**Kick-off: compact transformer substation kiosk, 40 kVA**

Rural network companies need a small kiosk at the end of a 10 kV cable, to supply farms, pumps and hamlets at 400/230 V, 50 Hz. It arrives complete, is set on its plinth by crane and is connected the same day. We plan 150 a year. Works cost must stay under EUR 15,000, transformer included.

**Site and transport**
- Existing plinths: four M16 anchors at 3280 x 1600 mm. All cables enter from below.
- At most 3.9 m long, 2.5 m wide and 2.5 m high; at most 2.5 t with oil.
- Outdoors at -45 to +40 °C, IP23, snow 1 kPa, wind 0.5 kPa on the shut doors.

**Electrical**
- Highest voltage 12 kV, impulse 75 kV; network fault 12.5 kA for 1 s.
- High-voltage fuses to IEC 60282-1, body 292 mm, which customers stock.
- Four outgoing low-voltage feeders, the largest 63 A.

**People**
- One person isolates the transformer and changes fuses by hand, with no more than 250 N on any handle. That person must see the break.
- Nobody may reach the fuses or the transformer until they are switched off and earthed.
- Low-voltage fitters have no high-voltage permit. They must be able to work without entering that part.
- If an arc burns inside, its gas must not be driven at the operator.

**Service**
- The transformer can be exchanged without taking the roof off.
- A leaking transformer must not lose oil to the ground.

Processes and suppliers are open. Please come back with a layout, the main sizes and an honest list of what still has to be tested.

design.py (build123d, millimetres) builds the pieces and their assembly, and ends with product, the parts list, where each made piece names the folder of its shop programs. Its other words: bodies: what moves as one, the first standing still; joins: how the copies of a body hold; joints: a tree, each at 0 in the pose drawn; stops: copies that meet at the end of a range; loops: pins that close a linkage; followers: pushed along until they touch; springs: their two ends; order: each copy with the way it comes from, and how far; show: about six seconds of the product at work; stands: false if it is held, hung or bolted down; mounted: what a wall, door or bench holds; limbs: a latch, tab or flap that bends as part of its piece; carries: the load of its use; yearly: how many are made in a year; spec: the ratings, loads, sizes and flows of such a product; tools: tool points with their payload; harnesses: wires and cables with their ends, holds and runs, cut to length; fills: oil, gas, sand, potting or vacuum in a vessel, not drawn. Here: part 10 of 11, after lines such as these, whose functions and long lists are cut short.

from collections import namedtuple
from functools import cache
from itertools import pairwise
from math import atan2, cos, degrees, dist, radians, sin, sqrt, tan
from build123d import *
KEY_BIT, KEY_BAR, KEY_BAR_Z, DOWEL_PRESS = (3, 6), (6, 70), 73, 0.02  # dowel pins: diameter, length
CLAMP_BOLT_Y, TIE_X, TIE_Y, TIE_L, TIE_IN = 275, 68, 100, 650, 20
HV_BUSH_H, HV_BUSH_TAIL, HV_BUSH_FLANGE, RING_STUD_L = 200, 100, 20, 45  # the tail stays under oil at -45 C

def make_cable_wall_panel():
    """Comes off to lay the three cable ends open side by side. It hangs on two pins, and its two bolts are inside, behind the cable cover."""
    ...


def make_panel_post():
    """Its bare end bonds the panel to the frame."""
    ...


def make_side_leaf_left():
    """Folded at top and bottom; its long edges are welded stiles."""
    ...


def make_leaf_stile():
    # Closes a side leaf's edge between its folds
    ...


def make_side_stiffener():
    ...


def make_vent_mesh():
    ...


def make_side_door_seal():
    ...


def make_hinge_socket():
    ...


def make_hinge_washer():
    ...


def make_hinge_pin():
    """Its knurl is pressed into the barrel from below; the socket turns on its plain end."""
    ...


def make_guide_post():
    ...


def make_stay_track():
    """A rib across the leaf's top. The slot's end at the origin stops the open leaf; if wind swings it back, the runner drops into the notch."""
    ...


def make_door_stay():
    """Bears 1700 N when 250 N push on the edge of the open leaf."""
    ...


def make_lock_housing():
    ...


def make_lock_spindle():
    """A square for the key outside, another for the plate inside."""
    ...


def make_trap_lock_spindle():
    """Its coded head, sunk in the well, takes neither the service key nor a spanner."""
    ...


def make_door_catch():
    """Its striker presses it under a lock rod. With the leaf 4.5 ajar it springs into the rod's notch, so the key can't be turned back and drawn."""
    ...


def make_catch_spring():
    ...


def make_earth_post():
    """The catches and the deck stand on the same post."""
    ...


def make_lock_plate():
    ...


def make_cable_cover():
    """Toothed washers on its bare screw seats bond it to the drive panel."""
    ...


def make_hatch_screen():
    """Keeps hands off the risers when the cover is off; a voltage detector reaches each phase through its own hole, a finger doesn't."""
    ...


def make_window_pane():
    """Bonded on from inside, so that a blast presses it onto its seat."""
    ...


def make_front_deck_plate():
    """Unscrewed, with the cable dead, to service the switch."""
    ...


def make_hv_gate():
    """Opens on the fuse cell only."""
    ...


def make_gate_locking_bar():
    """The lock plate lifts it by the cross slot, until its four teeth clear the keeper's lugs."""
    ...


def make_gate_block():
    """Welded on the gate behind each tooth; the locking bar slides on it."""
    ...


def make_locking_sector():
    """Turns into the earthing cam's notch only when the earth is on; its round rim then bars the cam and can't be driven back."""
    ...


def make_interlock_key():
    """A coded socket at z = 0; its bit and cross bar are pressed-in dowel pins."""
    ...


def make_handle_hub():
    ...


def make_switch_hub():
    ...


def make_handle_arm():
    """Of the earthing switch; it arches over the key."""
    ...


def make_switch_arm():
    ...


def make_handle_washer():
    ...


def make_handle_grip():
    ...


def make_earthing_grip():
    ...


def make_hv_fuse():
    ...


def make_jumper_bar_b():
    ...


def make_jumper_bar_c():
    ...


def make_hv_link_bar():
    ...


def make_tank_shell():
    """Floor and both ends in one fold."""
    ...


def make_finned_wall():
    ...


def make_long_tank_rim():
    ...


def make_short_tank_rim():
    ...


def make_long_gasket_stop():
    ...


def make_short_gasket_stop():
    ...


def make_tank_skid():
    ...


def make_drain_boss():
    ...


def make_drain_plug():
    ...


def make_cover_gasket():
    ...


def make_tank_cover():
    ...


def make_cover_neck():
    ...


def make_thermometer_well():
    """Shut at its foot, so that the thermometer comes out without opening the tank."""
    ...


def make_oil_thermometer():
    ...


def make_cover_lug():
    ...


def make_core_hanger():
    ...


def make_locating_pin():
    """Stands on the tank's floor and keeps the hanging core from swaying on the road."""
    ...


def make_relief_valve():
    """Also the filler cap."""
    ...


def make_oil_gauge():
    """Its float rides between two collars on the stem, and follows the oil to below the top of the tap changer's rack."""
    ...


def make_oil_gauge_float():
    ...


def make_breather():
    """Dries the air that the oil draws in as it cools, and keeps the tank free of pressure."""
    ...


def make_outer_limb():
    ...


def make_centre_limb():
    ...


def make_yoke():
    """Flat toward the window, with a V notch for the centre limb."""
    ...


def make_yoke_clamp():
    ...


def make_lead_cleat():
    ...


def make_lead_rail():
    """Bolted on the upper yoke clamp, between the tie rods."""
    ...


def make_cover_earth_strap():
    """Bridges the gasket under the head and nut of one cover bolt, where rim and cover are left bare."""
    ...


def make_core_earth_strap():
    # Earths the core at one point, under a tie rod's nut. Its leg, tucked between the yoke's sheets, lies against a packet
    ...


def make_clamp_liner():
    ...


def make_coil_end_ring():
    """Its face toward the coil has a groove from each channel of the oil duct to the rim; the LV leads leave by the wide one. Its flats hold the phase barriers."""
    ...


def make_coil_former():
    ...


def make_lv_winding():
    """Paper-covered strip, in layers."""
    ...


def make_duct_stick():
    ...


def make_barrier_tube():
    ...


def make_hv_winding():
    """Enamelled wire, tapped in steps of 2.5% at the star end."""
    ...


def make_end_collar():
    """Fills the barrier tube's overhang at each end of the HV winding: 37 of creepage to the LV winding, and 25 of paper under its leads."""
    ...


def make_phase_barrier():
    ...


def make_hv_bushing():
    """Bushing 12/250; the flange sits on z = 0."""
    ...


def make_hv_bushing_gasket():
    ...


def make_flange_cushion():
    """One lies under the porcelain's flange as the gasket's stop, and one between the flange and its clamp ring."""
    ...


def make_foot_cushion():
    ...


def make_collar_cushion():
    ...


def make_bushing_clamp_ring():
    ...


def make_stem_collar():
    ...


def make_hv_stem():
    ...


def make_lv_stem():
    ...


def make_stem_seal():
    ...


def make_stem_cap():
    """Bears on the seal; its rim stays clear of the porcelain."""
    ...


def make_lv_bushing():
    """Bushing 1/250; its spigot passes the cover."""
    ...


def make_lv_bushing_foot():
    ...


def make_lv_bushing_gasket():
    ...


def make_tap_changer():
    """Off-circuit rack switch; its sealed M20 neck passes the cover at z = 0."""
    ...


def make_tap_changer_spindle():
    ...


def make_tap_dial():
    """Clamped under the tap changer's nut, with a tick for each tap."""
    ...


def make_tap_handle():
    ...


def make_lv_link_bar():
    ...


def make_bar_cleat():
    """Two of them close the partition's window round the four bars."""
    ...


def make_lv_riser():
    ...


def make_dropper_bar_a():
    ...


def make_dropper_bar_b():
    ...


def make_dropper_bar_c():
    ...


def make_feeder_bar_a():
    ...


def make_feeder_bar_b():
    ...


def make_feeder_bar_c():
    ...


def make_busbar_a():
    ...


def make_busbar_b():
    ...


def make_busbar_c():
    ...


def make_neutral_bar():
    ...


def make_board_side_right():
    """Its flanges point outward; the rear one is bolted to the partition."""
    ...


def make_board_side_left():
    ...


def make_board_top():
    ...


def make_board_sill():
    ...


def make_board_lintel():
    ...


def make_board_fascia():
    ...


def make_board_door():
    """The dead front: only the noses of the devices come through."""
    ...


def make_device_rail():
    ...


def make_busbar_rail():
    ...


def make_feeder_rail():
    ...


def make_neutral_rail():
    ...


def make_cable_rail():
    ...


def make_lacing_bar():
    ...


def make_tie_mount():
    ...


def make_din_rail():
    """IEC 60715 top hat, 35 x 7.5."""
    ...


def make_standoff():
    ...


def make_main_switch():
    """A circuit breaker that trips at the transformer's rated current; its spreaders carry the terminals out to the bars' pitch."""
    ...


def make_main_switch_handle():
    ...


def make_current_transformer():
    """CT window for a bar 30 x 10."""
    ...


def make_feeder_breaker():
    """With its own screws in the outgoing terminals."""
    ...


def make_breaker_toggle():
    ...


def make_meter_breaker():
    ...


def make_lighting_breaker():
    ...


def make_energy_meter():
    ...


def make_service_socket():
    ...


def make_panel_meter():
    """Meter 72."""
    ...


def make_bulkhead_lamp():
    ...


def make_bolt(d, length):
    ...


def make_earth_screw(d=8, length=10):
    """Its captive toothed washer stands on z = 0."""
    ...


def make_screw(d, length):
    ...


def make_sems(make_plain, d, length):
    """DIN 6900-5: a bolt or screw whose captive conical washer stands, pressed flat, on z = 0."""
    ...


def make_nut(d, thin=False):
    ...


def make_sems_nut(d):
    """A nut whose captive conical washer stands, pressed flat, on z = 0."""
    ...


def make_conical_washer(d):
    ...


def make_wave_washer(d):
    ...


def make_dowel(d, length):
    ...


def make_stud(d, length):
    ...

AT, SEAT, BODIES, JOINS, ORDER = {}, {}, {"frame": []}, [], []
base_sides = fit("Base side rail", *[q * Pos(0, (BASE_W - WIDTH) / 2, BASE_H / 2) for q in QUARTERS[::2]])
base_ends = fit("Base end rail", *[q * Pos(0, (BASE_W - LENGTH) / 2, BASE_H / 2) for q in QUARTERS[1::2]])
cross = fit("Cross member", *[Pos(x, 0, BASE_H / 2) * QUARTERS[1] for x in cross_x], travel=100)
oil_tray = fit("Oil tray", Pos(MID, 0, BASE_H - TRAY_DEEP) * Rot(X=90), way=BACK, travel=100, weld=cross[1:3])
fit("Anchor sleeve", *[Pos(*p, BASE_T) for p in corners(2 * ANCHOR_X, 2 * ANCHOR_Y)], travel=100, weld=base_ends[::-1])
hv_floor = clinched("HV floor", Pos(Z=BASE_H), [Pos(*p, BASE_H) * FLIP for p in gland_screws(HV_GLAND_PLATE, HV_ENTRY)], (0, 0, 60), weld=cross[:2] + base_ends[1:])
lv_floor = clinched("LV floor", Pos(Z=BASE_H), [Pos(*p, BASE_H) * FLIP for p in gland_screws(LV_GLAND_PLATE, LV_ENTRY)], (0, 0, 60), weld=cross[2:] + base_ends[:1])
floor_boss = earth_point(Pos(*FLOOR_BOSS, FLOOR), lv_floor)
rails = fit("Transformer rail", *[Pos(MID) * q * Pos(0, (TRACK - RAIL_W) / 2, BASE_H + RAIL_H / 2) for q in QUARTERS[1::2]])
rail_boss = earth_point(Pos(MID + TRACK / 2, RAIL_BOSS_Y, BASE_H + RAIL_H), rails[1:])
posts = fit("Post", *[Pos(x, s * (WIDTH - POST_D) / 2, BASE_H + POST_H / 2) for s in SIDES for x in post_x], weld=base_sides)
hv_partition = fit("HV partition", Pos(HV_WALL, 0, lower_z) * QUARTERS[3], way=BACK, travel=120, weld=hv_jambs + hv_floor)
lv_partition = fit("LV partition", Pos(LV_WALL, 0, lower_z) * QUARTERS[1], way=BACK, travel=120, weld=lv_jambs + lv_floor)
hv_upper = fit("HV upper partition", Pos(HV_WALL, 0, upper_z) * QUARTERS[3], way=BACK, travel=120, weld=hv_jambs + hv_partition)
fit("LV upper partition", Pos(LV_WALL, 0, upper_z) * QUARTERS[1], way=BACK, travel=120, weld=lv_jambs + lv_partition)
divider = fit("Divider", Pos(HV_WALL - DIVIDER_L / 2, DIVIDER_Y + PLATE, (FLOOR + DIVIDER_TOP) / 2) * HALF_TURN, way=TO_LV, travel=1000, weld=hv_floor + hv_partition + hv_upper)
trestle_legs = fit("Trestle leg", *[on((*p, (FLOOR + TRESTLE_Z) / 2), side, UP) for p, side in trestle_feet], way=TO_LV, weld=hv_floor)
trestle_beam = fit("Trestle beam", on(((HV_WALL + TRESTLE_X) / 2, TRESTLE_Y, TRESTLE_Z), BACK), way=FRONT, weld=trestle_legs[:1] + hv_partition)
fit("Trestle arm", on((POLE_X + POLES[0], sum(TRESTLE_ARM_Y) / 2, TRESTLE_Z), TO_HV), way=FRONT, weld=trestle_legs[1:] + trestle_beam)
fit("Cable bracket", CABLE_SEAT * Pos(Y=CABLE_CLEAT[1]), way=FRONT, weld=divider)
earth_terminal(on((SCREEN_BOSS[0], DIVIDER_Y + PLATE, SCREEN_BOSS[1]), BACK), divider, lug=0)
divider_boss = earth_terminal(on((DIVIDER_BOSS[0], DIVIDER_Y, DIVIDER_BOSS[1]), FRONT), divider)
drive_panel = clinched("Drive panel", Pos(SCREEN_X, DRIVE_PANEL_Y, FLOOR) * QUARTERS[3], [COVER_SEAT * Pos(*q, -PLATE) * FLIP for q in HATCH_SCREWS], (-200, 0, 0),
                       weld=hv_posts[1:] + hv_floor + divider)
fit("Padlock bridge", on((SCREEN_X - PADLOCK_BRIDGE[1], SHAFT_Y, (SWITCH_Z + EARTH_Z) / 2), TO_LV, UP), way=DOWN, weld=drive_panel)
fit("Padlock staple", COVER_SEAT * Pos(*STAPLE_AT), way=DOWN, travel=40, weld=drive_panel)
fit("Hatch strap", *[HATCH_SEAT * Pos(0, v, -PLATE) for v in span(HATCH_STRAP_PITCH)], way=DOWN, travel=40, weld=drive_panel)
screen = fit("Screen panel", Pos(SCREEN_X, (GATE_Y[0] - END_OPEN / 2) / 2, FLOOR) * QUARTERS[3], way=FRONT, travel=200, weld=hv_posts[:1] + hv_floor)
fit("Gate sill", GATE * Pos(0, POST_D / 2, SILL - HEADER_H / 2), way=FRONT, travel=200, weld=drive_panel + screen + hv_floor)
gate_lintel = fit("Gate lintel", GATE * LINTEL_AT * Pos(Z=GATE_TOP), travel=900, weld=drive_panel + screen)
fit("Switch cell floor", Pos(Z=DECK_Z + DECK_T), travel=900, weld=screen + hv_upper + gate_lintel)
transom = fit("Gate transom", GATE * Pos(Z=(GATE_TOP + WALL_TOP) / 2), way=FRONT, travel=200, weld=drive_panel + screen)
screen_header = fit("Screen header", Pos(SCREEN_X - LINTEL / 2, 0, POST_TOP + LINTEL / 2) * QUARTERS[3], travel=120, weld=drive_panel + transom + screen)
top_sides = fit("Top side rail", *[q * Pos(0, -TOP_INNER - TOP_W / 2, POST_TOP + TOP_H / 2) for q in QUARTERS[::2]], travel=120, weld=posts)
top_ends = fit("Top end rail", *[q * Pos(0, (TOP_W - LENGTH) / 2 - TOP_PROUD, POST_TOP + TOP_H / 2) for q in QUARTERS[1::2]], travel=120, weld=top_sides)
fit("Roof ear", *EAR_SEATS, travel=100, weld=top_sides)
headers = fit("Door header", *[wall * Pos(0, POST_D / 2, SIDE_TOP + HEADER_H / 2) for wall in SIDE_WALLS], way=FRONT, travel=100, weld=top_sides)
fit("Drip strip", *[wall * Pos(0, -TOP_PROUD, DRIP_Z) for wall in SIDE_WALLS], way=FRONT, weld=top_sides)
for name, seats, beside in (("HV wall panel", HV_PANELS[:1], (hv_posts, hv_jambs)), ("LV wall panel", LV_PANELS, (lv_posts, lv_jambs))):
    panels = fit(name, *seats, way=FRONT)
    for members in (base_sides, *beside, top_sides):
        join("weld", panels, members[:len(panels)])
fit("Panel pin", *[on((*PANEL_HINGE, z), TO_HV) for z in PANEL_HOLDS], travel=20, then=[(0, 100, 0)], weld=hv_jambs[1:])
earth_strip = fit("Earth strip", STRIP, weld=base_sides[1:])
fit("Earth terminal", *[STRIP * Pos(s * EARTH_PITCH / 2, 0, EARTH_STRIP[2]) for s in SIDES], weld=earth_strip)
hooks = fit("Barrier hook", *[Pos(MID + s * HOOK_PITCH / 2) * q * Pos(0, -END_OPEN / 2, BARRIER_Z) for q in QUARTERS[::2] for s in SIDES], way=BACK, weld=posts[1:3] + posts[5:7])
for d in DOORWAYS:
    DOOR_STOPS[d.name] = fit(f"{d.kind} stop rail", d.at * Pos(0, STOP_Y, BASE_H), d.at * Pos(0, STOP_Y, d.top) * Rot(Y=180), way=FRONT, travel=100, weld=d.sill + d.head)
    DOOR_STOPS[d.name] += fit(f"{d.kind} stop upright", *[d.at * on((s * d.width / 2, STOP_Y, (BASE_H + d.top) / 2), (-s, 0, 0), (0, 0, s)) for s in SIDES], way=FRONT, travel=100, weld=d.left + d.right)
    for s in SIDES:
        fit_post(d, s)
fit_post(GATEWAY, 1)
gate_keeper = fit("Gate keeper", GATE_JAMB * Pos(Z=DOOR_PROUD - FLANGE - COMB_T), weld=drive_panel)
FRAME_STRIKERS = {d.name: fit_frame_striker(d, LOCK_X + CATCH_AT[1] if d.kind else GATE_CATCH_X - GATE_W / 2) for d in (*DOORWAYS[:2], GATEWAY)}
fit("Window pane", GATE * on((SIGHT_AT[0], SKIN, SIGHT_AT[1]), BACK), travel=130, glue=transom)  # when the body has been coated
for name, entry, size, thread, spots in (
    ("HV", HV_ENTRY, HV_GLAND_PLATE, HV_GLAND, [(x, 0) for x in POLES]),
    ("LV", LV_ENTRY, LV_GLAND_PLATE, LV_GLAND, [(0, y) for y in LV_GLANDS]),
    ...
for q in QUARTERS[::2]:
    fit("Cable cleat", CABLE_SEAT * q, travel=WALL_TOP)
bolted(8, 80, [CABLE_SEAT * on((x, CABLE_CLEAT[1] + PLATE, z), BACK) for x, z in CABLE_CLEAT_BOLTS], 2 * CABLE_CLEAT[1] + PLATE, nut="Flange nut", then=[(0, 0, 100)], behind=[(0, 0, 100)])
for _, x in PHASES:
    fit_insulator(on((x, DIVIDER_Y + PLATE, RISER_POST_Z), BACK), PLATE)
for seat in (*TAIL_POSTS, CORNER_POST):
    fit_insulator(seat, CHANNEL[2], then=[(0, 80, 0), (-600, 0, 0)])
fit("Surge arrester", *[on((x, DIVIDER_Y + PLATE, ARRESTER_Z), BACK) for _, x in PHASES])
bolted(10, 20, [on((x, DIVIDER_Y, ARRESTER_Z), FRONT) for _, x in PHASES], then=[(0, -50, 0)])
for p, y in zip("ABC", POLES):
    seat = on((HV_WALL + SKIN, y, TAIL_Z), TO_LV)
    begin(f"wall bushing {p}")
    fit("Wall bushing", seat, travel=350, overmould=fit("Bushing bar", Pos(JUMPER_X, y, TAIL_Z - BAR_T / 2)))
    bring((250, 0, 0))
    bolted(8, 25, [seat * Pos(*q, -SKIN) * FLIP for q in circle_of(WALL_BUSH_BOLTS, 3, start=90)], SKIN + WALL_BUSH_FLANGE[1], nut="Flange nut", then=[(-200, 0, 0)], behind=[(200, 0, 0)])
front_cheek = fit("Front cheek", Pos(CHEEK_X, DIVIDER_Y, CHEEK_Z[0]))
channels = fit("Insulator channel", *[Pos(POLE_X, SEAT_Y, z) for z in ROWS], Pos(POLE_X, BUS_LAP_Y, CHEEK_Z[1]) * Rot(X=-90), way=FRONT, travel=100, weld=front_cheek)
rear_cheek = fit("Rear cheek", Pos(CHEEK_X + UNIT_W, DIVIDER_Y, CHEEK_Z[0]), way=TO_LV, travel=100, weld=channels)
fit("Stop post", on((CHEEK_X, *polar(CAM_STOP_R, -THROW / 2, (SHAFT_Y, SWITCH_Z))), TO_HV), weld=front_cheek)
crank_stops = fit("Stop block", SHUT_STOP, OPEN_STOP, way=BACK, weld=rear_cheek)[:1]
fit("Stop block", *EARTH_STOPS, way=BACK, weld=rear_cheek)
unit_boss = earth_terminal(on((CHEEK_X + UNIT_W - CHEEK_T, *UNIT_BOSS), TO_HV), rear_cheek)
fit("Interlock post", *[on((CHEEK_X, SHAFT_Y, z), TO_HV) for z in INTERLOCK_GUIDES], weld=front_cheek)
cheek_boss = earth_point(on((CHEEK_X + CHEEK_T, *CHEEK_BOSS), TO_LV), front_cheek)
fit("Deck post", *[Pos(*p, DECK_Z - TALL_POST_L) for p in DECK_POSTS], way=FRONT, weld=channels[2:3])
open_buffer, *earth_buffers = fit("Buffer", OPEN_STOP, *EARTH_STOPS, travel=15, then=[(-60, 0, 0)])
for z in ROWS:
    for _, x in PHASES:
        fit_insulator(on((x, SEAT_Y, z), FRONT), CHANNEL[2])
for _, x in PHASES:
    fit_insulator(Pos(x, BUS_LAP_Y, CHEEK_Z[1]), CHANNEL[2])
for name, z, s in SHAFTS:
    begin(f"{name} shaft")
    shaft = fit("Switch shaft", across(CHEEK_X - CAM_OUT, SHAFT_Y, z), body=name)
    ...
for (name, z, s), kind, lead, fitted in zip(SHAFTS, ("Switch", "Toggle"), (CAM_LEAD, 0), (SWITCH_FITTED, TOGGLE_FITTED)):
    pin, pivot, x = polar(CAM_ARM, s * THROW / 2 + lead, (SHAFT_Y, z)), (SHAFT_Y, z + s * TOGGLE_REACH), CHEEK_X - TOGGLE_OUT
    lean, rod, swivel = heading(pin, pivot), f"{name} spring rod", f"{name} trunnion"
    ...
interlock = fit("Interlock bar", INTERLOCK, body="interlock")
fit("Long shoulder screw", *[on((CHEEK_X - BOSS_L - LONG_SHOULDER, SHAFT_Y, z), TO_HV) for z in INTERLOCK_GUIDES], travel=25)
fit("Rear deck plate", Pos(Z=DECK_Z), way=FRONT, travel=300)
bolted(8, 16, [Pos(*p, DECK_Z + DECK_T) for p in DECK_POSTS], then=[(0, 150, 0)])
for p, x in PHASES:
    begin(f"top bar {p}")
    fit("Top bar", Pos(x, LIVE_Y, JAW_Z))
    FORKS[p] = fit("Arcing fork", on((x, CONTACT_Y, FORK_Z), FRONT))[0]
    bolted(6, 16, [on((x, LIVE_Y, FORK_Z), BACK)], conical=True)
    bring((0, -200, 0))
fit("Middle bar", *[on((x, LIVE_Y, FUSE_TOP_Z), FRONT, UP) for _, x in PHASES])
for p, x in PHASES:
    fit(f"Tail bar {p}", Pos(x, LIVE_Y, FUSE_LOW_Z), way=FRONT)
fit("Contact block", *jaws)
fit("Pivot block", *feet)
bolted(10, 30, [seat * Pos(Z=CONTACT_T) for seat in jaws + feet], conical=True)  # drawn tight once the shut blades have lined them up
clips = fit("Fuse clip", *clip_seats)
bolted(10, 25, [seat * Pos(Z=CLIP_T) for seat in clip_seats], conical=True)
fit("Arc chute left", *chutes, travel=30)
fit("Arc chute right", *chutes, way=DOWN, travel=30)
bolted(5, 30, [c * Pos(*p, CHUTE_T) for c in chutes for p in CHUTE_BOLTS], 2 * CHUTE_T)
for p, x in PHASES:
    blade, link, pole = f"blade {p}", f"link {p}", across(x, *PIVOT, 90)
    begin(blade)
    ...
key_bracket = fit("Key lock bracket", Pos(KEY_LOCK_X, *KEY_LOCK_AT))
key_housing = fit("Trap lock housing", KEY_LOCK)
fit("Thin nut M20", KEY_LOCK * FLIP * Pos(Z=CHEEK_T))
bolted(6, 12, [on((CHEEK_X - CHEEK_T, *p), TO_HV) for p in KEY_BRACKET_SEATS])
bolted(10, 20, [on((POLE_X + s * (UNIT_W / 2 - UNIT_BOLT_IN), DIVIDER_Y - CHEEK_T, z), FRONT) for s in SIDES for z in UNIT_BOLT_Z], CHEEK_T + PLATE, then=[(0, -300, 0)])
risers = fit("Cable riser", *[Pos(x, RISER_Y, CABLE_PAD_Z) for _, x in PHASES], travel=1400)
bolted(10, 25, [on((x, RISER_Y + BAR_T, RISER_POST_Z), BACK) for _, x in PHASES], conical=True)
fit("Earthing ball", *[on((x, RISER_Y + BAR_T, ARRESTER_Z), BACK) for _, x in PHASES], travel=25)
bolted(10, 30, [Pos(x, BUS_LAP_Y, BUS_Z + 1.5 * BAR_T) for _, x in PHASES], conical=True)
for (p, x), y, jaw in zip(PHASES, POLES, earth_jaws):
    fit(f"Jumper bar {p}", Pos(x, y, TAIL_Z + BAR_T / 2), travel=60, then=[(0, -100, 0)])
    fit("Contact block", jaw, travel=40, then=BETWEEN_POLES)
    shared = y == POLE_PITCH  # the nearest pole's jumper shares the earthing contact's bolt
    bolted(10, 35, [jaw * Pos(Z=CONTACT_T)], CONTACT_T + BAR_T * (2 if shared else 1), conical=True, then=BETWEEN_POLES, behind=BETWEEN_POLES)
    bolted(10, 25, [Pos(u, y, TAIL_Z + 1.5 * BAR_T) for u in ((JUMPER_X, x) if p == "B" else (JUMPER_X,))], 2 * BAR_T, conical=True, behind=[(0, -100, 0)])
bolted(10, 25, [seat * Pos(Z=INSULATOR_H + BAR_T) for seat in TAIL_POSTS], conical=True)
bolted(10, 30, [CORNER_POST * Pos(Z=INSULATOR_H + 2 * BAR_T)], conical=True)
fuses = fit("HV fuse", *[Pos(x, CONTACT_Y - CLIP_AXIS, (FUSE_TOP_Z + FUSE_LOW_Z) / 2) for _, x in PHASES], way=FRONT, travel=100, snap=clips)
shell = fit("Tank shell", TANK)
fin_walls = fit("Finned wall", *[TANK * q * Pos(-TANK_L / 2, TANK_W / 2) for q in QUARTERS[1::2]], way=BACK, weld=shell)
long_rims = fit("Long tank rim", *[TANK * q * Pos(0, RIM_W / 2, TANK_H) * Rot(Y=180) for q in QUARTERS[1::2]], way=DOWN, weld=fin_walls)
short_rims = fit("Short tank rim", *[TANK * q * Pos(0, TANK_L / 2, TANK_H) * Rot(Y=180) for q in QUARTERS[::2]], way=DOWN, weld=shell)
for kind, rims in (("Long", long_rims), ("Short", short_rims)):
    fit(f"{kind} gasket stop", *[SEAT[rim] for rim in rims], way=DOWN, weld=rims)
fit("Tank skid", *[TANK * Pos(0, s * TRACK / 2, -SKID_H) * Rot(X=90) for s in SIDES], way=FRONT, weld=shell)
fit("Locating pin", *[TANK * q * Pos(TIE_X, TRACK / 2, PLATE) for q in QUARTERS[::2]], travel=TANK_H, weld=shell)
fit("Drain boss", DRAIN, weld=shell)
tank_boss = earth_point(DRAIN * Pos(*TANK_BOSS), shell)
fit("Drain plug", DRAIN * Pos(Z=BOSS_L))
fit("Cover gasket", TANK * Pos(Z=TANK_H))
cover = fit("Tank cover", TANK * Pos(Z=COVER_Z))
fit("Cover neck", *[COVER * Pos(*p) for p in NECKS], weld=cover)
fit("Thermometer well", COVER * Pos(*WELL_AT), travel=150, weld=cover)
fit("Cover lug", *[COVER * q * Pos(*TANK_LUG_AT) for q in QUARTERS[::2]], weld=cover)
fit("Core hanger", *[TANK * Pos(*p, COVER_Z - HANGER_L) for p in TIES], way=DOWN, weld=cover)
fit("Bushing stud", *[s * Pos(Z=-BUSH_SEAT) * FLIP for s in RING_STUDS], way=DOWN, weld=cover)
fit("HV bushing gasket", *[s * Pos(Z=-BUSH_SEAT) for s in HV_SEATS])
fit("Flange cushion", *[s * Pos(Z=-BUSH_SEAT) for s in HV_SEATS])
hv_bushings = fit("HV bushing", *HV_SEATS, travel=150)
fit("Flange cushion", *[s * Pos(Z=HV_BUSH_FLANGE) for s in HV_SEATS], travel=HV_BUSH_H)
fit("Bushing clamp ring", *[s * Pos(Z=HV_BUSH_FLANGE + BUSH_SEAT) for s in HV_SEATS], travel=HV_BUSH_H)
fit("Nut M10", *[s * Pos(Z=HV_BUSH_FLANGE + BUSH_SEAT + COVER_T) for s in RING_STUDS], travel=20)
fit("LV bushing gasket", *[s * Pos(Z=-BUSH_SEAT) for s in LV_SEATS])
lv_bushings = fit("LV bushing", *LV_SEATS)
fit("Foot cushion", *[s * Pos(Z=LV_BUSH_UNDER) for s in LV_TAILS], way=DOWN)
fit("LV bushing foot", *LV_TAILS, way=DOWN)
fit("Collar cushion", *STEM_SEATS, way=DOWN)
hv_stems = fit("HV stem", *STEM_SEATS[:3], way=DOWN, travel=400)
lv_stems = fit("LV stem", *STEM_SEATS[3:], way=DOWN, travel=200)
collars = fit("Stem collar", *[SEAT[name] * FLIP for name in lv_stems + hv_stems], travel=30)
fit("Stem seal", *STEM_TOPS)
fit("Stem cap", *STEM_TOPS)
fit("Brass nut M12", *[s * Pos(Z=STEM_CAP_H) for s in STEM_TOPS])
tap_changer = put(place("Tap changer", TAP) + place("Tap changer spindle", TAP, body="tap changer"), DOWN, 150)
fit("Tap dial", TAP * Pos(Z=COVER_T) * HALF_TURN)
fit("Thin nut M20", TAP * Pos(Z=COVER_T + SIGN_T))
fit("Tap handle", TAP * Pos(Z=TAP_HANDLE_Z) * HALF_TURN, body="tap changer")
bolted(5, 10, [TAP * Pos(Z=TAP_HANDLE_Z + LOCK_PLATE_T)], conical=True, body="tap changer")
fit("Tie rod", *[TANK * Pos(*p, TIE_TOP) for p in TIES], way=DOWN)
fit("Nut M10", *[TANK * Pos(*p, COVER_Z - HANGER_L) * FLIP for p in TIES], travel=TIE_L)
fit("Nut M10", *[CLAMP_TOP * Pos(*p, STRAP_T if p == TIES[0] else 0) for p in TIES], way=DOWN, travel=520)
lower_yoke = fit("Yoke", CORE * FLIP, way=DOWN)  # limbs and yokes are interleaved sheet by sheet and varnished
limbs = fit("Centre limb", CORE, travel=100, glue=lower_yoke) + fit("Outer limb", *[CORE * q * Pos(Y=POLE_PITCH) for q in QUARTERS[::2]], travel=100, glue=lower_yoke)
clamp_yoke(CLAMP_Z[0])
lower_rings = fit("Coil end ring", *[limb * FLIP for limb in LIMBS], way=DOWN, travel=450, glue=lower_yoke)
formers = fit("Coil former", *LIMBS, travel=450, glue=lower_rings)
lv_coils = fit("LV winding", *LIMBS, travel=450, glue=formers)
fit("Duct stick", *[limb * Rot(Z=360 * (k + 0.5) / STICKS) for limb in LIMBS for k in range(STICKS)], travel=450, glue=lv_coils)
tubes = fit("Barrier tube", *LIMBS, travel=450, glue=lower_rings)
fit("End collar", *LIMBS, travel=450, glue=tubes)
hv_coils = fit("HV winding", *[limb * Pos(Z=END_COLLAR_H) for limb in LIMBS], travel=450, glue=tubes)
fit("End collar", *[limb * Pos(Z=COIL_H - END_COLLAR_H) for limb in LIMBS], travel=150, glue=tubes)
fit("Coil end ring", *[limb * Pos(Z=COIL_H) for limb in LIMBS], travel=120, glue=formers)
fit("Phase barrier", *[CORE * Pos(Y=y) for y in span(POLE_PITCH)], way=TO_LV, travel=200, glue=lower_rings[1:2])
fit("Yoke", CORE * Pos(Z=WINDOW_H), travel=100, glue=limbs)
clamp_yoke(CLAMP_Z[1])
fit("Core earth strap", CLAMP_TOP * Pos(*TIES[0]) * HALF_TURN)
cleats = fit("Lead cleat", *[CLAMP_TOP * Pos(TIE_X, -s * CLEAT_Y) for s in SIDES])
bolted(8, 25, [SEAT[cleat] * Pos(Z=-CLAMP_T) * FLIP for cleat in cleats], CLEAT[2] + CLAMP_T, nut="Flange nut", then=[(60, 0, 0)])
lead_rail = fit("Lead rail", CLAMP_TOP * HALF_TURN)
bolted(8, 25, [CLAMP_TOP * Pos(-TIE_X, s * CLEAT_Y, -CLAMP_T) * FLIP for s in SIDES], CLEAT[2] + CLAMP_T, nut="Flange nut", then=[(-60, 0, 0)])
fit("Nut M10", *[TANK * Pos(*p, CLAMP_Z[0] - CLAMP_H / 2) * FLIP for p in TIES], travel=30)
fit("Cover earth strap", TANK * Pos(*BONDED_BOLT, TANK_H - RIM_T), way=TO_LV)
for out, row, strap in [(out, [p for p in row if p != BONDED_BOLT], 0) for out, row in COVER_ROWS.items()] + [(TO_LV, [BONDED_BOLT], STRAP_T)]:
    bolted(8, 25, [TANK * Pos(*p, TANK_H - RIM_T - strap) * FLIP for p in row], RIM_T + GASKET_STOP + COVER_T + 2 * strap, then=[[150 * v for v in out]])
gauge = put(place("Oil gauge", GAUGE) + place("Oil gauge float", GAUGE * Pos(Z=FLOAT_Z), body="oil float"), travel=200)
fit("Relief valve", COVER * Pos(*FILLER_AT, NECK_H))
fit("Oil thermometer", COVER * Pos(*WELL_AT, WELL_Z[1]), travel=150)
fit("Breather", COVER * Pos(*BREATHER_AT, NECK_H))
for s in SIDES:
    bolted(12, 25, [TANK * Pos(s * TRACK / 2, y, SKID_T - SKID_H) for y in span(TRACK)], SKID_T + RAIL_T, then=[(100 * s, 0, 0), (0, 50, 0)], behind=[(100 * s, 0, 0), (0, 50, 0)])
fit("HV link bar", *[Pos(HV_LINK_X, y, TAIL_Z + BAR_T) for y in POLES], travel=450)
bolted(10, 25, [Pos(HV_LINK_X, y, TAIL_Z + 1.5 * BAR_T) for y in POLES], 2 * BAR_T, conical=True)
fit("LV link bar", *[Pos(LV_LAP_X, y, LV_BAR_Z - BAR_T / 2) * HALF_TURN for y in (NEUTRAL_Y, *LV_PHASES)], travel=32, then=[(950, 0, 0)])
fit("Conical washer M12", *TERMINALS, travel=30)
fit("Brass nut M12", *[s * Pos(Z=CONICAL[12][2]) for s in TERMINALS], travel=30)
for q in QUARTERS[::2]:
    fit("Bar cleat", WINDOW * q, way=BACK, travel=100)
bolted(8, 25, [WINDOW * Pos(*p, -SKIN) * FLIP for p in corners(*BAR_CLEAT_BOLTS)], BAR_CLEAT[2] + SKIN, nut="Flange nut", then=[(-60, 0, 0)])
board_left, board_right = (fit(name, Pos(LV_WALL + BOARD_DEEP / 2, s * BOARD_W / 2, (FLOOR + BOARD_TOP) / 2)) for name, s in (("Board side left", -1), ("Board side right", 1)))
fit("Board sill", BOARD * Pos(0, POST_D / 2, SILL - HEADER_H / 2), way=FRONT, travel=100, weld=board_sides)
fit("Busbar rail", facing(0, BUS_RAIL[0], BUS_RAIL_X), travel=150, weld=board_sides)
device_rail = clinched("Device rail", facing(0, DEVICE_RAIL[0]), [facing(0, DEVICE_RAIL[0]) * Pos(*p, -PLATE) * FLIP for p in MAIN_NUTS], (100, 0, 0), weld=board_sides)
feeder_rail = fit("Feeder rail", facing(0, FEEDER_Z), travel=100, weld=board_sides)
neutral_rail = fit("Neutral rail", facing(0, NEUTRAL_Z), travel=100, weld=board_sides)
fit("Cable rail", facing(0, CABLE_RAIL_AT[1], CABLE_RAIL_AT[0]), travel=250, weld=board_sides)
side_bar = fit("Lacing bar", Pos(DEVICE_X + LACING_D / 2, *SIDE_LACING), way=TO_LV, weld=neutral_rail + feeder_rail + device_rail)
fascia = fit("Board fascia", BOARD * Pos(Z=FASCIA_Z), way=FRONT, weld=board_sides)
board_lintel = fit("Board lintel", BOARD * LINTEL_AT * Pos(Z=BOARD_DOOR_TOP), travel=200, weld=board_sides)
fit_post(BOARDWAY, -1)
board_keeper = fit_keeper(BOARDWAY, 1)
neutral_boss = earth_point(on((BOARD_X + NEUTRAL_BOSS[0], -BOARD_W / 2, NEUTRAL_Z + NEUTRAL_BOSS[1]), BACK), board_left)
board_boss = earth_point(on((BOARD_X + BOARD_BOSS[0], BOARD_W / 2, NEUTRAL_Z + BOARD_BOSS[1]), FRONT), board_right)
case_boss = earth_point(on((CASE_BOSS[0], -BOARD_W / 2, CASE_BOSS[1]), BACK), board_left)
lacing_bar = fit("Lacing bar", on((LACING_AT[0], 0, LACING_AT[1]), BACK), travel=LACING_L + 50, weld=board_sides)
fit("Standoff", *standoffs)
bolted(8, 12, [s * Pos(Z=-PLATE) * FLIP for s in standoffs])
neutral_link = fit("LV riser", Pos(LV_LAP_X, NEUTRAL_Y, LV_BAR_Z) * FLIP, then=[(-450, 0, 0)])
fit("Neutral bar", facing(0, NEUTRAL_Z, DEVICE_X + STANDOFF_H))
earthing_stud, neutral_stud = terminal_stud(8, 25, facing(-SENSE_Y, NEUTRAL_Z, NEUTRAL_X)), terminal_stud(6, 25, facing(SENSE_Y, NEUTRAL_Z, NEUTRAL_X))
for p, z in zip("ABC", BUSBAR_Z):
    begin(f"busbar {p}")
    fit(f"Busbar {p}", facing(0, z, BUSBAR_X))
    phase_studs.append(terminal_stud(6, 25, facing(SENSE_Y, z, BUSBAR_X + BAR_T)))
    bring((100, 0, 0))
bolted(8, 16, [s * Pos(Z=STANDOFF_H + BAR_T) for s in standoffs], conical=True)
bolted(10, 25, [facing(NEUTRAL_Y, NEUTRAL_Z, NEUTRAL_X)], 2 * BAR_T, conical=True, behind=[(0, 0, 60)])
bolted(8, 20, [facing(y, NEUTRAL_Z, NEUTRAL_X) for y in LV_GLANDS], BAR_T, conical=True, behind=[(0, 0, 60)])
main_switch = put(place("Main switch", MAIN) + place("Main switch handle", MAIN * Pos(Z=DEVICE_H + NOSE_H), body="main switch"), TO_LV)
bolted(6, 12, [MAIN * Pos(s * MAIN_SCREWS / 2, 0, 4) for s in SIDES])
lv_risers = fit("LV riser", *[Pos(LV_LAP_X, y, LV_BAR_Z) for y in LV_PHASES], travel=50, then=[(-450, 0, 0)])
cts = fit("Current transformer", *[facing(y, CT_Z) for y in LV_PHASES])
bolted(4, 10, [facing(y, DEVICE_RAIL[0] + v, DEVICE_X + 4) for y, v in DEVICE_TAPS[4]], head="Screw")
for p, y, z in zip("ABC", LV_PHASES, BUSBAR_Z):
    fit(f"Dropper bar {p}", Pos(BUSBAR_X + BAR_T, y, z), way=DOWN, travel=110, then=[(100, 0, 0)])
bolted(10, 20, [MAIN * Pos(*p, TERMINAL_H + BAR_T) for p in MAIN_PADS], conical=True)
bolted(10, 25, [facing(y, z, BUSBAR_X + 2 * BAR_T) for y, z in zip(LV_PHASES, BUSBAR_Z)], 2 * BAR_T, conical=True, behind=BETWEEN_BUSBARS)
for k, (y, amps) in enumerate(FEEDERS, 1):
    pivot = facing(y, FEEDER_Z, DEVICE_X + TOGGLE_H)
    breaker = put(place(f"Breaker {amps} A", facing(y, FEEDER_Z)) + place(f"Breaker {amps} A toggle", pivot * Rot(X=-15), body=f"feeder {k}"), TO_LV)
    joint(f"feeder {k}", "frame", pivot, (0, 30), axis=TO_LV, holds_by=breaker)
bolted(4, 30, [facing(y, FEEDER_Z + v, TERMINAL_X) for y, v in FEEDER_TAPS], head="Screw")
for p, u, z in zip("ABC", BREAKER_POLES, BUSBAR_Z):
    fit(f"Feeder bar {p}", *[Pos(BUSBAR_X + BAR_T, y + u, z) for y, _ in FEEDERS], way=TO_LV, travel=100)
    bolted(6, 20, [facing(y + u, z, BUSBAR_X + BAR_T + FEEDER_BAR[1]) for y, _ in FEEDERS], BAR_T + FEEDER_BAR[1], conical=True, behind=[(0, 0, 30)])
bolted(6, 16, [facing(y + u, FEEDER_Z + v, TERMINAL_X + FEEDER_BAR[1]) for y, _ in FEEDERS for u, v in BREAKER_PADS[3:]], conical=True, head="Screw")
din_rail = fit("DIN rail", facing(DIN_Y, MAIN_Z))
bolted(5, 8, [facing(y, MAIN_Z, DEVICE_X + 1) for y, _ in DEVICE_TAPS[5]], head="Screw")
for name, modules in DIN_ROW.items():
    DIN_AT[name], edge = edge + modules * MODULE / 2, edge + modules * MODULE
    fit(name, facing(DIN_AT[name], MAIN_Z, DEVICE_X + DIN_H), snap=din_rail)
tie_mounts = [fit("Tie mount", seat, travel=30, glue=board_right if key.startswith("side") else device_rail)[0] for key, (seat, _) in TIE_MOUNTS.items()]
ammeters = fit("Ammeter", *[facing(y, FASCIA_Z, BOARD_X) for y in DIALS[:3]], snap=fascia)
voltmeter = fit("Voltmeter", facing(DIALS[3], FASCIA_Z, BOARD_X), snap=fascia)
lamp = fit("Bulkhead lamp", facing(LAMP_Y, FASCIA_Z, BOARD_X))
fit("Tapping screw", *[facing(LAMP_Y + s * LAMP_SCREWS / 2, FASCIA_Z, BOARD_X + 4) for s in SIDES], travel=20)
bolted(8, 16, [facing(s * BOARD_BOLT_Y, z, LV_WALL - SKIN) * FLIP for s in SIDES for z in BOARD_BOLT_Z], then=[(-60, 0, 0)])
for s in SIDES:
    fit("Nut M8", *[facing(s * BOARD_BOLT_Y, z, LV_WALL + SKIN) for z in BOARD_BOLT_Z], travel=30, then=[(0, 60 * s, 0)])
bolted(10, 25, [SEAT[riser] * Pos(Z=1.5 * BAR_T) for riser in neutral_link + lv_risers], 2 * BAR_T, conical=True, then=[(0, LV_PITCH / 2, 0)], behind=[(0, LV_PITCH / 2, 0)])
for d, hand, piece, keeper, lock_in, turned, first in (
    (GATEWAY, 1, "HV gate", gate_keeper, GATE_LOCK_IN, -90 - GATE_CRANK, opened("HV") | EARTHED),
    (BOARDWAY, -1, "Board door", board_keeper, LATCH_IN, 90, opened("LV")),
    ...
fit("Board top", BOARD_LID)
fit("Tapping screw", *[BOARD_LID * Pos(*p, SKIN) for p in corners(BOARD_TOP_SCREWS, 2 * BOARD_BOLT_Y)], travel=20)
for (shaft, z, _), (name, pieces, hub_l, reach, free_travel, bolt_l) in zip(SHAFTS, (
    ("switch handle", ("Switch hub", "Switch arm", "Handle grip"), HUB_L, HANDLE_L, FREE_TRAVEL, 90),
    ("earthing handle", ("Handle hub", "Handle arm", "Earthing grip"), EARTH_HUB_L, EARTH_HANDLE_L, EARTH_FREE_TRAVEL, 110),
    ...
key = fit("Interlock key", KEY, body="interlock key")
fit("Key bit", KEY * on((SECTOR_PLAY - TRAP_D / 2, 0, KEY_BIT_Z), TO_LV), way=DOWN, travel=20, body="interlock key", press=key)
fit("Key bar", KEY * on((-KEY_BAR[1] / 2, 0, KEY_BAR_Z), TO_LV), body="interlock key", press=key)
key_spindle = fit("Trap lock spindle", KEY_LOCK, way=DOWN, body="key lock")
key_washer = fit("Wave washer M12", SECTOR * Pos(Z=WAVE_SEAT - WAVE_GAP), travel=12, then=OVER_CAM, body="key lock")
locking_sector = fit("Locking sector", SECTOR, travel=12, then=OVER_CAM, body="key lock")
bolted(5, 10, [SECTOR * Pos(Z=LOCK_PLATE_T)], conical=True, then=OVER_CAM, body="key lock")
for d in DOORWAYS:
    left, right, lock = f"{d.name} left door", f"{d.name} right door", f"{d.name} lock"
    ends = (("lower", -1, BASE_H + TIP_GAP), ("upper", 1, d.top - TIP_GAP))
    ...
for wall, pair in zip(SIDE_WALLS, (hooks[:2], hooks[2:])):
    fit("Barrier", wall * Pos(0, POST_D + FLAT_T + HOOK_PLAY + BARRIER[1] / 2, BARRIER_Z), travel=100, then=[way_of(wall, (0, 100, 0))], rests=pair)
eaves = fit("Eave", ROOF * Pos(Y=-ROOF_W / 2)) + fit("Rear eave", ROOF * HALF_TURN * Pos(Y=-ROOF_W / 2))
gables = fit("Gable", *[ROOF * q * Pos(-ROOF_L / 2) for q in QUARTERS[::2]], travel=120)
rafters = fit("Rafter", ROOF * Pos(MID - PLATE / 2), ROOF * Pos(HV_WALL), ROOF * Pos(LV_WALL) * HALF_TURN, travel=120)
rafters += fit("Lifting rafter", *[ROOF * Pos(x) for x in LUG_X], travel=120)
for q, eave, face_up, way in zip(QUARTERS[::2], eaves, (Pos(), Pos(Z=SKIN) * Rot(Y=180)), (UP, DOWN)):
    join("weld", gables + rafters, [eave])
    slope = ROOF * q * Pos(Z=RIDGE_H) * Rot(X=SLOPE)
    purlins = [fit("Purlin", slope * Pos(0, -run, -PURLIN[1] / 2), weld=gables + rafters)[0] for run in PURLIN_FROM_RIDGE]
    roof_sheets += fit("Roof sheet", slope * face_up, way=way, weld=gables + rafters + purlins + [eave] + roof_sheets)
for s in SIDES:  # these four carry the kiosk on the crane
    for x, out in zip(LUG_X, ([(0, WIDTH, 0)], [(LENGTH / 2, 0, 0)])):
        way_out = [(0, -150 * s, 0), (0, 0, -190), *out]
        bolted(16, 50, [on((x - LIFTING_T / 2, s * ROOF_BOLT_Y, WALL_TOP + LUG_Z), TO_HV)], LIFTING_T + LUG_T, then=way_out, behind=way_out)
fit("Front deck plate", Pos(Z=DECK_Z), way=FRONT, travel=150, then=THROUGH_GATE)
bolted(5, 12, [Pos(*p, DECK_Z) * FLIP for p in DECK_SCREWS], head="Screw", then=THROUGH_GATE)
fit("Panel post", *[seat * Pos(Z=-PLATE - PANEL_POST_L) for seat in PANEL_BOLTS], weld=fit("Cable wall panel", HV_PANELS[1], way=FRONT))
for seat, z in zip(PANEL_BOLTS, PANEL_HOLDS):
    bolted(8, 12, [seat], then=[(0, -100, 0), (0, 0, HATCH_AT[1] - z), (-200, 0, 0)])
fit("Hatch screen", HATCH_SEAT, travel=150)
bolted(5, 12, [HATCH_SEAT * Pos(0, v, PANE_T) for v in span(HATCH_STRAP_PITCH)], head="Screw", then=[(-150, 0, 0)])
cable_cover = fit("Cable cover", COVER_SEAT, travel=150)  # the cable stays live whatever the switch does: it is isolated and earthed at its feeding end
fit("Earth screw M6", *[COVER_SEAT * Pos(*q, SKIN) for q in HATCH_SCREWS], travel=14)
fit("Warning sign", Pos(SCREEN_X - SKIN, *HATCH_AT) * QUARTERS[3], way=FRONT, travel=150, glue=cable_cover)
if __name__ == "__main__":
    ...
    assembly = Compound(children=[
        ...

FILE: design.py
        *[at * make_sems_nut(10) for at in AT["Sems nut M10"]],  # Sems nut M10
        *[at * make_sems(make_bolt, 10, 35) for at in AT["Sems bolt M10x35"]],  # Sems bolt M10x35
        *[at * make_jumper_bar_b() for at in AT["Jumper bar B"]],  # Jumper bar B
        *[at * make_jumper_bar_c() for at in AT["Jumper bar C"]],  # Jumper bar C
        *[at * make_cable_cover() for at in AT["Cable cover"]],  # Cable cover
        *[at * make_hatch_screen() for at in AT["Hatch screen"]],  # Hatch screen
        *[at * make_earth_screw(6, 12) for at in AT["Earth screw M6"]],  # Earth screw M6
        *[at * make_hv_fuse() for at in AT["HV fuse"]],  # HV fuse
        *[at * make_tank_shell() for at in AT["Tank shell"]],  # Tank shell
        *[at * make_finned_wall() for at in AT["Finned wall"]],  # Finned wall
        *[at * make_long_tank_rim() for at in AT["Long tank rim"]],  # Long tank rim
        *[at * make_short_tank_rim() for at in AT["Short tank rim"]],  # Short tank rim
        *[at * make_long_gasket_stop() for at in AT["Long gasket stop"]],  # Long gasket stop
        *[at * make_short_gasket_stop() for at in AT["Short gasket stop"]],  # Short gasket stop
        *[at * make_tank_skid() for at in AT["Tank skid"]],  # Tank skid
        *[at * make_locating_pin() for at in AT["Locating pin"]],  # Locating pin
        *[at * make_drain_boss() for at in AT["Drain boss"]],  # Drain boss
        *[at * make_drain_plug() for at in AT["Drain plug"]],  # Drain plug
        *[at * make_cover_gasket() for at in AT["Cover gasket"]],  # Cover gasket
        *[at * make_tank_cover() for at in AT["Tank cover"]],  # Tank cover
        *[at * make_cover_neck() for at in AT["Cover neck"]],  # Cover neck
        *[at * make_thermometer_well() for at in AT["Thermometer well"]],  # Thermometer well
        *[at * make_cover_lug() for at in AT["Cover lug"]],  # Cover lug
        *[at * make_core_hanger() for at in AT["Core hanger"]],  # Core hanger
        *[at * make_stud(10, RING_STUD_L) for at in AT["Bushing stud"]],  # Bushing stud
        *[at * make_hv_bushing_gasket() for at in AT["HV bushing gasket"]],  # HV bushing gasket
        *[at * make_flange_cushion() for at in AT["Flange cushion"]],  # Flange cushion
        *[at * make_hv_bushing() for at in AT["HV bushing"]],  # HV bushing
        *[at * make_bushing_clamp_ring() for at in AT["Bushing clamp ring"]],  # Bushing clamp ring
        *[at * make_lv_bushing_gasket() for at in AT["LV bushing gasket"]],  # LV bushing gasket
        *[at * make_lv_bushing() for at in AT["LV bushing"]],  # LV bushing
        *[at * make_lv_bushing_foot() for at in AT["LV bushing foot"]],  # LV bushing foot
        *[at * make_foot_cushion() for at in AT["Foot cushion"]],  # Foot cushion
        *[at * make_collar_cushion() for at in AT["Collar cushion"]],  # Collar cushion
        *[at * make_hv_stem() for at in AT["HV stem"]],  # HV stem
        *[at * make_lv_stem() for at in AT["LV stem"]],  # LV stem
        *[at * make_stem_collar() for at in AT["Stem collar"]],  # Stem collar
        *[at * make_stem_seal() for at in AT["Stem seal"]],  # Stem seal
        *[at * make_stem_cap() for at in AT["Stem cap"]],  # Stem cap
        *[at * make_nut(12) for at in AT["Brass nut M12"]],  # Brass nut M12
        *[at * make_tap_changer() for at in AT["Tap changer"]],  # Tap changer
        *[at * make_tap_changer_spindle() for at in AT["Tap changer spindle"]],  # Tap changer spindle
        *[at * make_tap_dial() for at in AT["Tap dial"]],  # Tap dial
        *[at * make_nut(20) for at in AT["Thin nut M20"]],  # Thin nut M20
        *[at * make_tap_handle() for at in AT["Tap handle"]],  # Tap handle
        *[at * make_sems(make_bolt, 5, 10) for at in AT["Sems bolt M5x10"]],  # Sems bolt M5x10
        *[at * make_stud(10, TIE_L) for at in AT["Tie rod"]],  # Tie rod
        *[at * make_yoke() for at in AT["Yoke"]],  # Yoke
        *[at * make_centre_limb() for at in AT["Centre limb"]],  # Centre limb
        *[at * make_outer_limb() for at in AT["Outer limb"]],  # Outer limb
        *[at * make_clamp_liner() for at in AT["Clamp liner"]],  # Clamp liner
        *[at * make_yoke_clamp() for at in AT["Yoke clamp"]],  # Yoke clamp
        *[at * make_bolt(12, 120) for at in AT["Bolt M12x120"]],  # Bolt M12x120
        *[at * make_nut(12) for at in AT["Nut M12"]],  # Nut M12
        *[at * make_coil_end_ring() for at in AT["Coil end ring"]],  # Coil end ring
        *[at * make_coil_former() for at in AT["Coil former"]],  # Coil former
        *[at * make_lv_winding() for at in AT["LV winding"]],  # LV winding
        *[at * make_duct_stick() for at in AT["Duct stick"]],  # Duct stick
        *[at * make_barrier_tube() for at in AT["Barrier tube"]],  # Barrier tube
        *[at * make_hv_winding() for at in AT["HV winding"]],  # HV winding
        *[at * make_end_collar() for at in AT["End collar"]],  # End collar
        *[at * make_phase_barrier() for at in AT["Phase barrier"]],  # Phase barrier
        *[at * make_core_earth_strap() for at in AT["Core earth strap"]],  # Core earth strap
        *[at * make_lead_cleat() for at in AT["Lead cleat"]],  # Lead cleat
        *[at * make_lead_rail() for at in AT["Lead rail"]],  # Lead rail
        *[at * make_cover_earth_strap() for at in AT["Cover earth strap"]],  # Cover earth strap
        *[at * make_oil_gauge() for at in AT["Oil gauge"]],  # Oil gauge
        *[at * make_oil_gauge_float() for at in AT["Oil gauge float"]],  # Oil gauge float
        *[at * make_relief_valve() for at in AT["Relief valve"]],  # Relief valve
        *[at * make_oil_thermometer() for at in AT["Oil thermometer"]],  # Oil thermometer
        *[at * make_breather() for at in AT["Breather"]],  # Breather
        *[at * make_bolt(12, 25) for at in AT["Bolt M12x25"]],  # Bolt M12x25
        *[at * make_hv_link_bar() for at in AT["HV link bar"]],  # HV link bar
        *[at * make_lv_link_bar() for at in AT["LV link bar"]],  # LV link bar
        *[at * make_conical_washer(12) for at in AT["Conical washer M12"]],  # Conical washer M12
        *[at * make_bar_cleat() for at in AT["Bar cleat"]],  # Bar cleat
        *[at * make_board_side_left() for at in AT["Board side left"]],  # Board side left
        *[at * make_board_side_right() for at in AT["Board side right"]],  # Board side right
        *[at * make_board_sill() for at in AT["Board sill"]],  # Board sill
        *[at * make_busbar_rail() for at in AT["Busbar rail"]],  # Busbar rail
        *[at * make_device_rail() for at in AT["Device rail"]],  # Device rail
        *[at * make_feeder_rail() for at in AT["Feeder rail"]],  # Feeder rail
        *[at * make_neutral_rail() for at in AT["Neutral rail"]],  # Neutral rail
        *[at * make_cable_rail() for at in AT["Cable rail"]],  # Cable rail
        *[at * make_board_fascia() for at in AT["Board fascia"]],  # Board fascia
        *[at * make_board_lintel() for at in AT["Board lintel"]],  # Board lintel
        *[at * make_lacing_bar() for at in AT["Lacing bar"]],  # Lacing bar
        *[at * make_standoff() for at in AT["Standoff"]],  # Standoff
        *[at * make_bolt(8, 12) for at in AT["Bolt M8x12"]],  # Bolt M8x12
        *[at * make_lv_riser() for at in AT["LV riser"]],  # LV riser
        *[at * make_neutral_bar() for at in AT["Neutral bar"]],  # Neutral bar
        *[at * make_sems(make_bolt, 8, 25) for at in AT["Sems bolt M8x25"]],  # Sems bolt M8x25
        *[at * make_sems_nut(8) for at in AT["Sems nut M8"]],  # Sems nut M8
        *[at * make_nut(8) for at in AT["Brass nut M8"]],  # Brass nut M8
        *[at * make_sems(make_bolt, 6, 25) for at in AT["Sems bolt M6x25"]],  # Sems bolt M6x25
        *[at * make_sems_nut(6) for at in AT["Sems nut M6"]],  # Sems nut M6
        *[at * make_nut(6) for at in AT["Brass nut M6"]],  # Brass nut M6
        *[at * make_busbar_a() for at in AT["Busbar A"]],  # Busbar A
        *[at * make_busbar_b() for at in AT["Busbar B"]],  # Busbar B
        *[at * make_busbar_c() for at in AT["Busbar C"]],  # Busbar C
        *[at * make_bolt(8, 16) for at in AT["Bolt M8x16"]],  # Bolt M8x16
        *[at * make_sems(make_bolt, 8, 16) for at in AT["Sems bolt M8x16"]],  # Sems bolt M8x16
        *[at * make_sems(make_bolt, 8, 20) for at in AT["Sems bolt M8x20"]],  # Sems bolt M8x20
        *[at * make_main_switch() for at in AT["Main switch"]],  # Main switch
        *[at * make_main_switch_handle() for at in AT["Main switch handle"]],  # Main switch handle
        *[at * make_current_transformer() for at in AT["Current transformer"]],  # Current transformer
        *[at * make_screw(4, 10) for at in AT["Screw M4x10"]],  # Screw M4x10
        *[at * make_dropper_bar_a() for at in AT["Dropper bar A"]],  # Dropper bar A
        *[at * make_dropper_bar_b() for at in AT["Dropper bar B"]],  # Dropper bar B
        *[at * make_dropper_bar_c() for at in AT["Dropper bar C"]],  # Dropper bar C
        *[at * make_sems(make_bolt, 10, 20) for at in AT["Sems bolt M10x20"]],  # Sems bolt M10x20
        *[at * make_feeder_breaker() for at in AT["Breaker 25 A"]],  # Breaker 25 A
        *[at * make_breaker_toggle() for at in AT["Breaker 25 A toggle"]],  # Breaker 25 A toggle
        *[at * make_feeder_breaker() for at in AT["Breaker 40 A"]],  # Breaker 40 A
        *[at * make_breaker_toggle() for at in AT["Breaker 40 A toggle"]],  # Breaker 40 A toggle
        *[at * make_feeder_breaker() for at in AT["Breaker 63 A"]],  # Breaker 63 A
        *[at * make_breaker_toggle() for at in AT["Breaker 63 A toggle"]],  # Breaker 63 A toggle
        *[at * make_screw(4, 30) for at in AT["Screw M4x30"]],  # Screw M4x30
        *[at * make_feeder_bar_a() for at in AT["Feeder bar A"]],  # Feeder bar A
        *[at * make_sems(make_bolt, 6, 20) for at in AT["Sems bolt M6x20"]],  # Sems bolt M6x20
        *[at * make_feeder_bar_b() for at in AT["Feeder bar B"]],  # Feeder bar B
        *[at * make_feeder_bar_c() for at in AT["Feeder bar C"]],  # Feeder bar C
        *[at * make_sems(make_screw, 6, 16) for at in AT["Sems screw M6x16"]],  # Sems screw M6x16
        *[at * make_din_rail() for at in AT["DIN rail"]],  # DIN rail
        *[at * make_screw(5, 8) for at in AT["Screw M5x8"]],  # Screw M5x8
        *[at * make_meter_breaker() for at in AT["Meter breaker"]],  # Meter breaker
        *[at * make_energy_meter() for at in AT["Energy meter"]],  # Energy meter
        *[at * make_lighting_breaker() for at in AT["Lighting breaker"]],  # Lighting breaker
        *[at * make_service_socket() for at in AT["Service socket"]],  # Service socket
        *[at * make_tie_mount() for at in AT["Tie mount"]],  # Tie mount
        *[at * make_panel_meter() for at in AT["Ammeter"]],  # Ammeter
        *[at * make_panel_meter() for at in AT["Voltmeter"]],  # Voltmeter
        *[at * make_bulkhead_lamp() for at in AT["Bulkhead lamp"]],  # Bulkhead lamp
        *[at * make_screw(4.8, 13) for at in AT["Tapping screw"]],  # Tapping screw
        *[at * make_window_pane() for at in AT["Window pane"]],  # Window pane
        *[at * make_front_deck_plate() for at in AT["Front deck plate"]],  # Front deck plate
        *[at * make_screw(5, 12) for at in AT["Screw M5x12"]],  # Screw M5x12
        *[at * make_cable_wall_panel() for at in AT["Cable wall panel"]],  # Cable wall panel
        *[at * make_panel_post() for at in AT["Panel post"]],  # Panel post
        *[at * make_hv_gate() for at in AT["HV gate"]],  # HV gate
        *[at * make_side_stiffener() for at in AT["Inner side stiffener"]],  # Inner side stiffener
        *[at * make_gate_block() for at in AT["Gate block"]],  # Gate block
        *[at * make_gate_locking_bar() for at in AT["Gate locking bar"]],  # Gate locking bar
        *[at * make_hinge_socket() for at in AT["Inner hinge socket"]],  # Inner hinge socket
        *[at * make_stay_track() for at in AT["Inner stay track"]],  # Inner stay track
        *[at * make_earth_post() for at in AT["Earth post"]],  # Earth post
        *[at * make_guide_post() for at in AT["Inner guide post"]],  # Inner guide post
        *[at * make_lock_housing() for at in AT["Lock housing"]],  # Lock housing
        *[at * make_lock_spindle() for at in AT["Lock spindle"]],  # Lock spindle
        *[at * make_wave_washer(12) for at in AT["Wave washer M12"]],  # Wave washer M12
        *[at * make_earth_post() for at in AT["Catch post"]],  # Catch post
        *[at * make_catch_spring() for at in AT["Catch spring"]],  # Catch spring
        *[at * make_door_catch() for at in AT["Door catch"]],  # Door catch
        *[at * make_sems(make_bolt, 8, 12) for at in AT["Sems bolt M8x12"]],  # Sems bolt M8x12
        *[at * make_hinge_washer() for at in AT["Hinge washer"]],  # Hinge washer
        *[at * make_hinge_pin() for at in AT["Hinge pin"]],  # Hinge pin
        *[at * make_door_stay() for at in AT["Door stay"]],  # Door stay
        *[at * make_wave_washer(10) for at in AT["Wave washer M10"]],  # Wave washer M10
        *[at * make_lock_plate() for at in AT["Lock plate"]],  # Lock plate
        *[at * make_board_door() for at in AT["Board door"]],  # Board door
        *[at * make_board_top() for at in AT["Board top"]],  # Board top
        *[at * make_handle_hub() for at in AT["Handle hub"]],  # Handle hub
        *[at * make_handle_arm() for at in AT["Handle arm"]],  # Handle arm
        *[at * make_earthing_grip() for at in AT["Earthing grip"]],  # Earthing grip
        *[at * make_handle_grip() for at in AT["Handle grip"]],  # Handle grip
        *[at * make_switch_hub() for at in AT["Switch hub"]],  # Switch hub
        *[at * make_switch_arm() for at in AT["Switch arm"]],  # Switch arm
        *[at * make_handle_washer() for at in AT["Handle washer"]],  # Handle washer
        *[at * make_bolt(10, 110) for at in AT["Bolt M10x110"]],  # Bolt M10x110
        *[at * make_bolt(10, 90) for at in AT["Bolt M10x90"]],  # Bolt M10x90
        *[at * make_interlock_key() for at in AT["Interlock key"]],  # Interlock key
        *[at * make_dowel(*KEY_BIT) for at in AT["Key bit"]],  # Key bit
        *[at * make_dowel(*KEY_BAR) for at in AT["Key bar"]],  # Key bar
        *[at * make_trap_lock_spindle() for at in AT["Trap lock spindle"]],  # Trap lock spindle
        *[at * make_locking_sector() for at in AT["Locking sector"]],  # Locking sector
        *[at * make_side_door_seal() for at in AT["Side door seal"]],  # Side door seal
        *[at * make_side_leaf_left() for at in AT["Side leaf left"]],  # Side leaf left
        *[at * make_side_stiffener() for at in AT["Side stiffener"]],  # Side stiffener
        *[at * make_leaf_stile() for at in AT["Leaf stile"]],  # Leaf stile
        *[at * make_vent_mesh() for at in AT["Vent mesh"]],  # Vent mesh
        *[at * make_hinge_socket() for at in AT["Hinge socket"]],  # Hinge socket
        *[at * make_stay_track() for at in AT["Stay track"]],  # Stay track
        *[at * make_guide_post() for at in AT["Guide post"]],  # Guide post
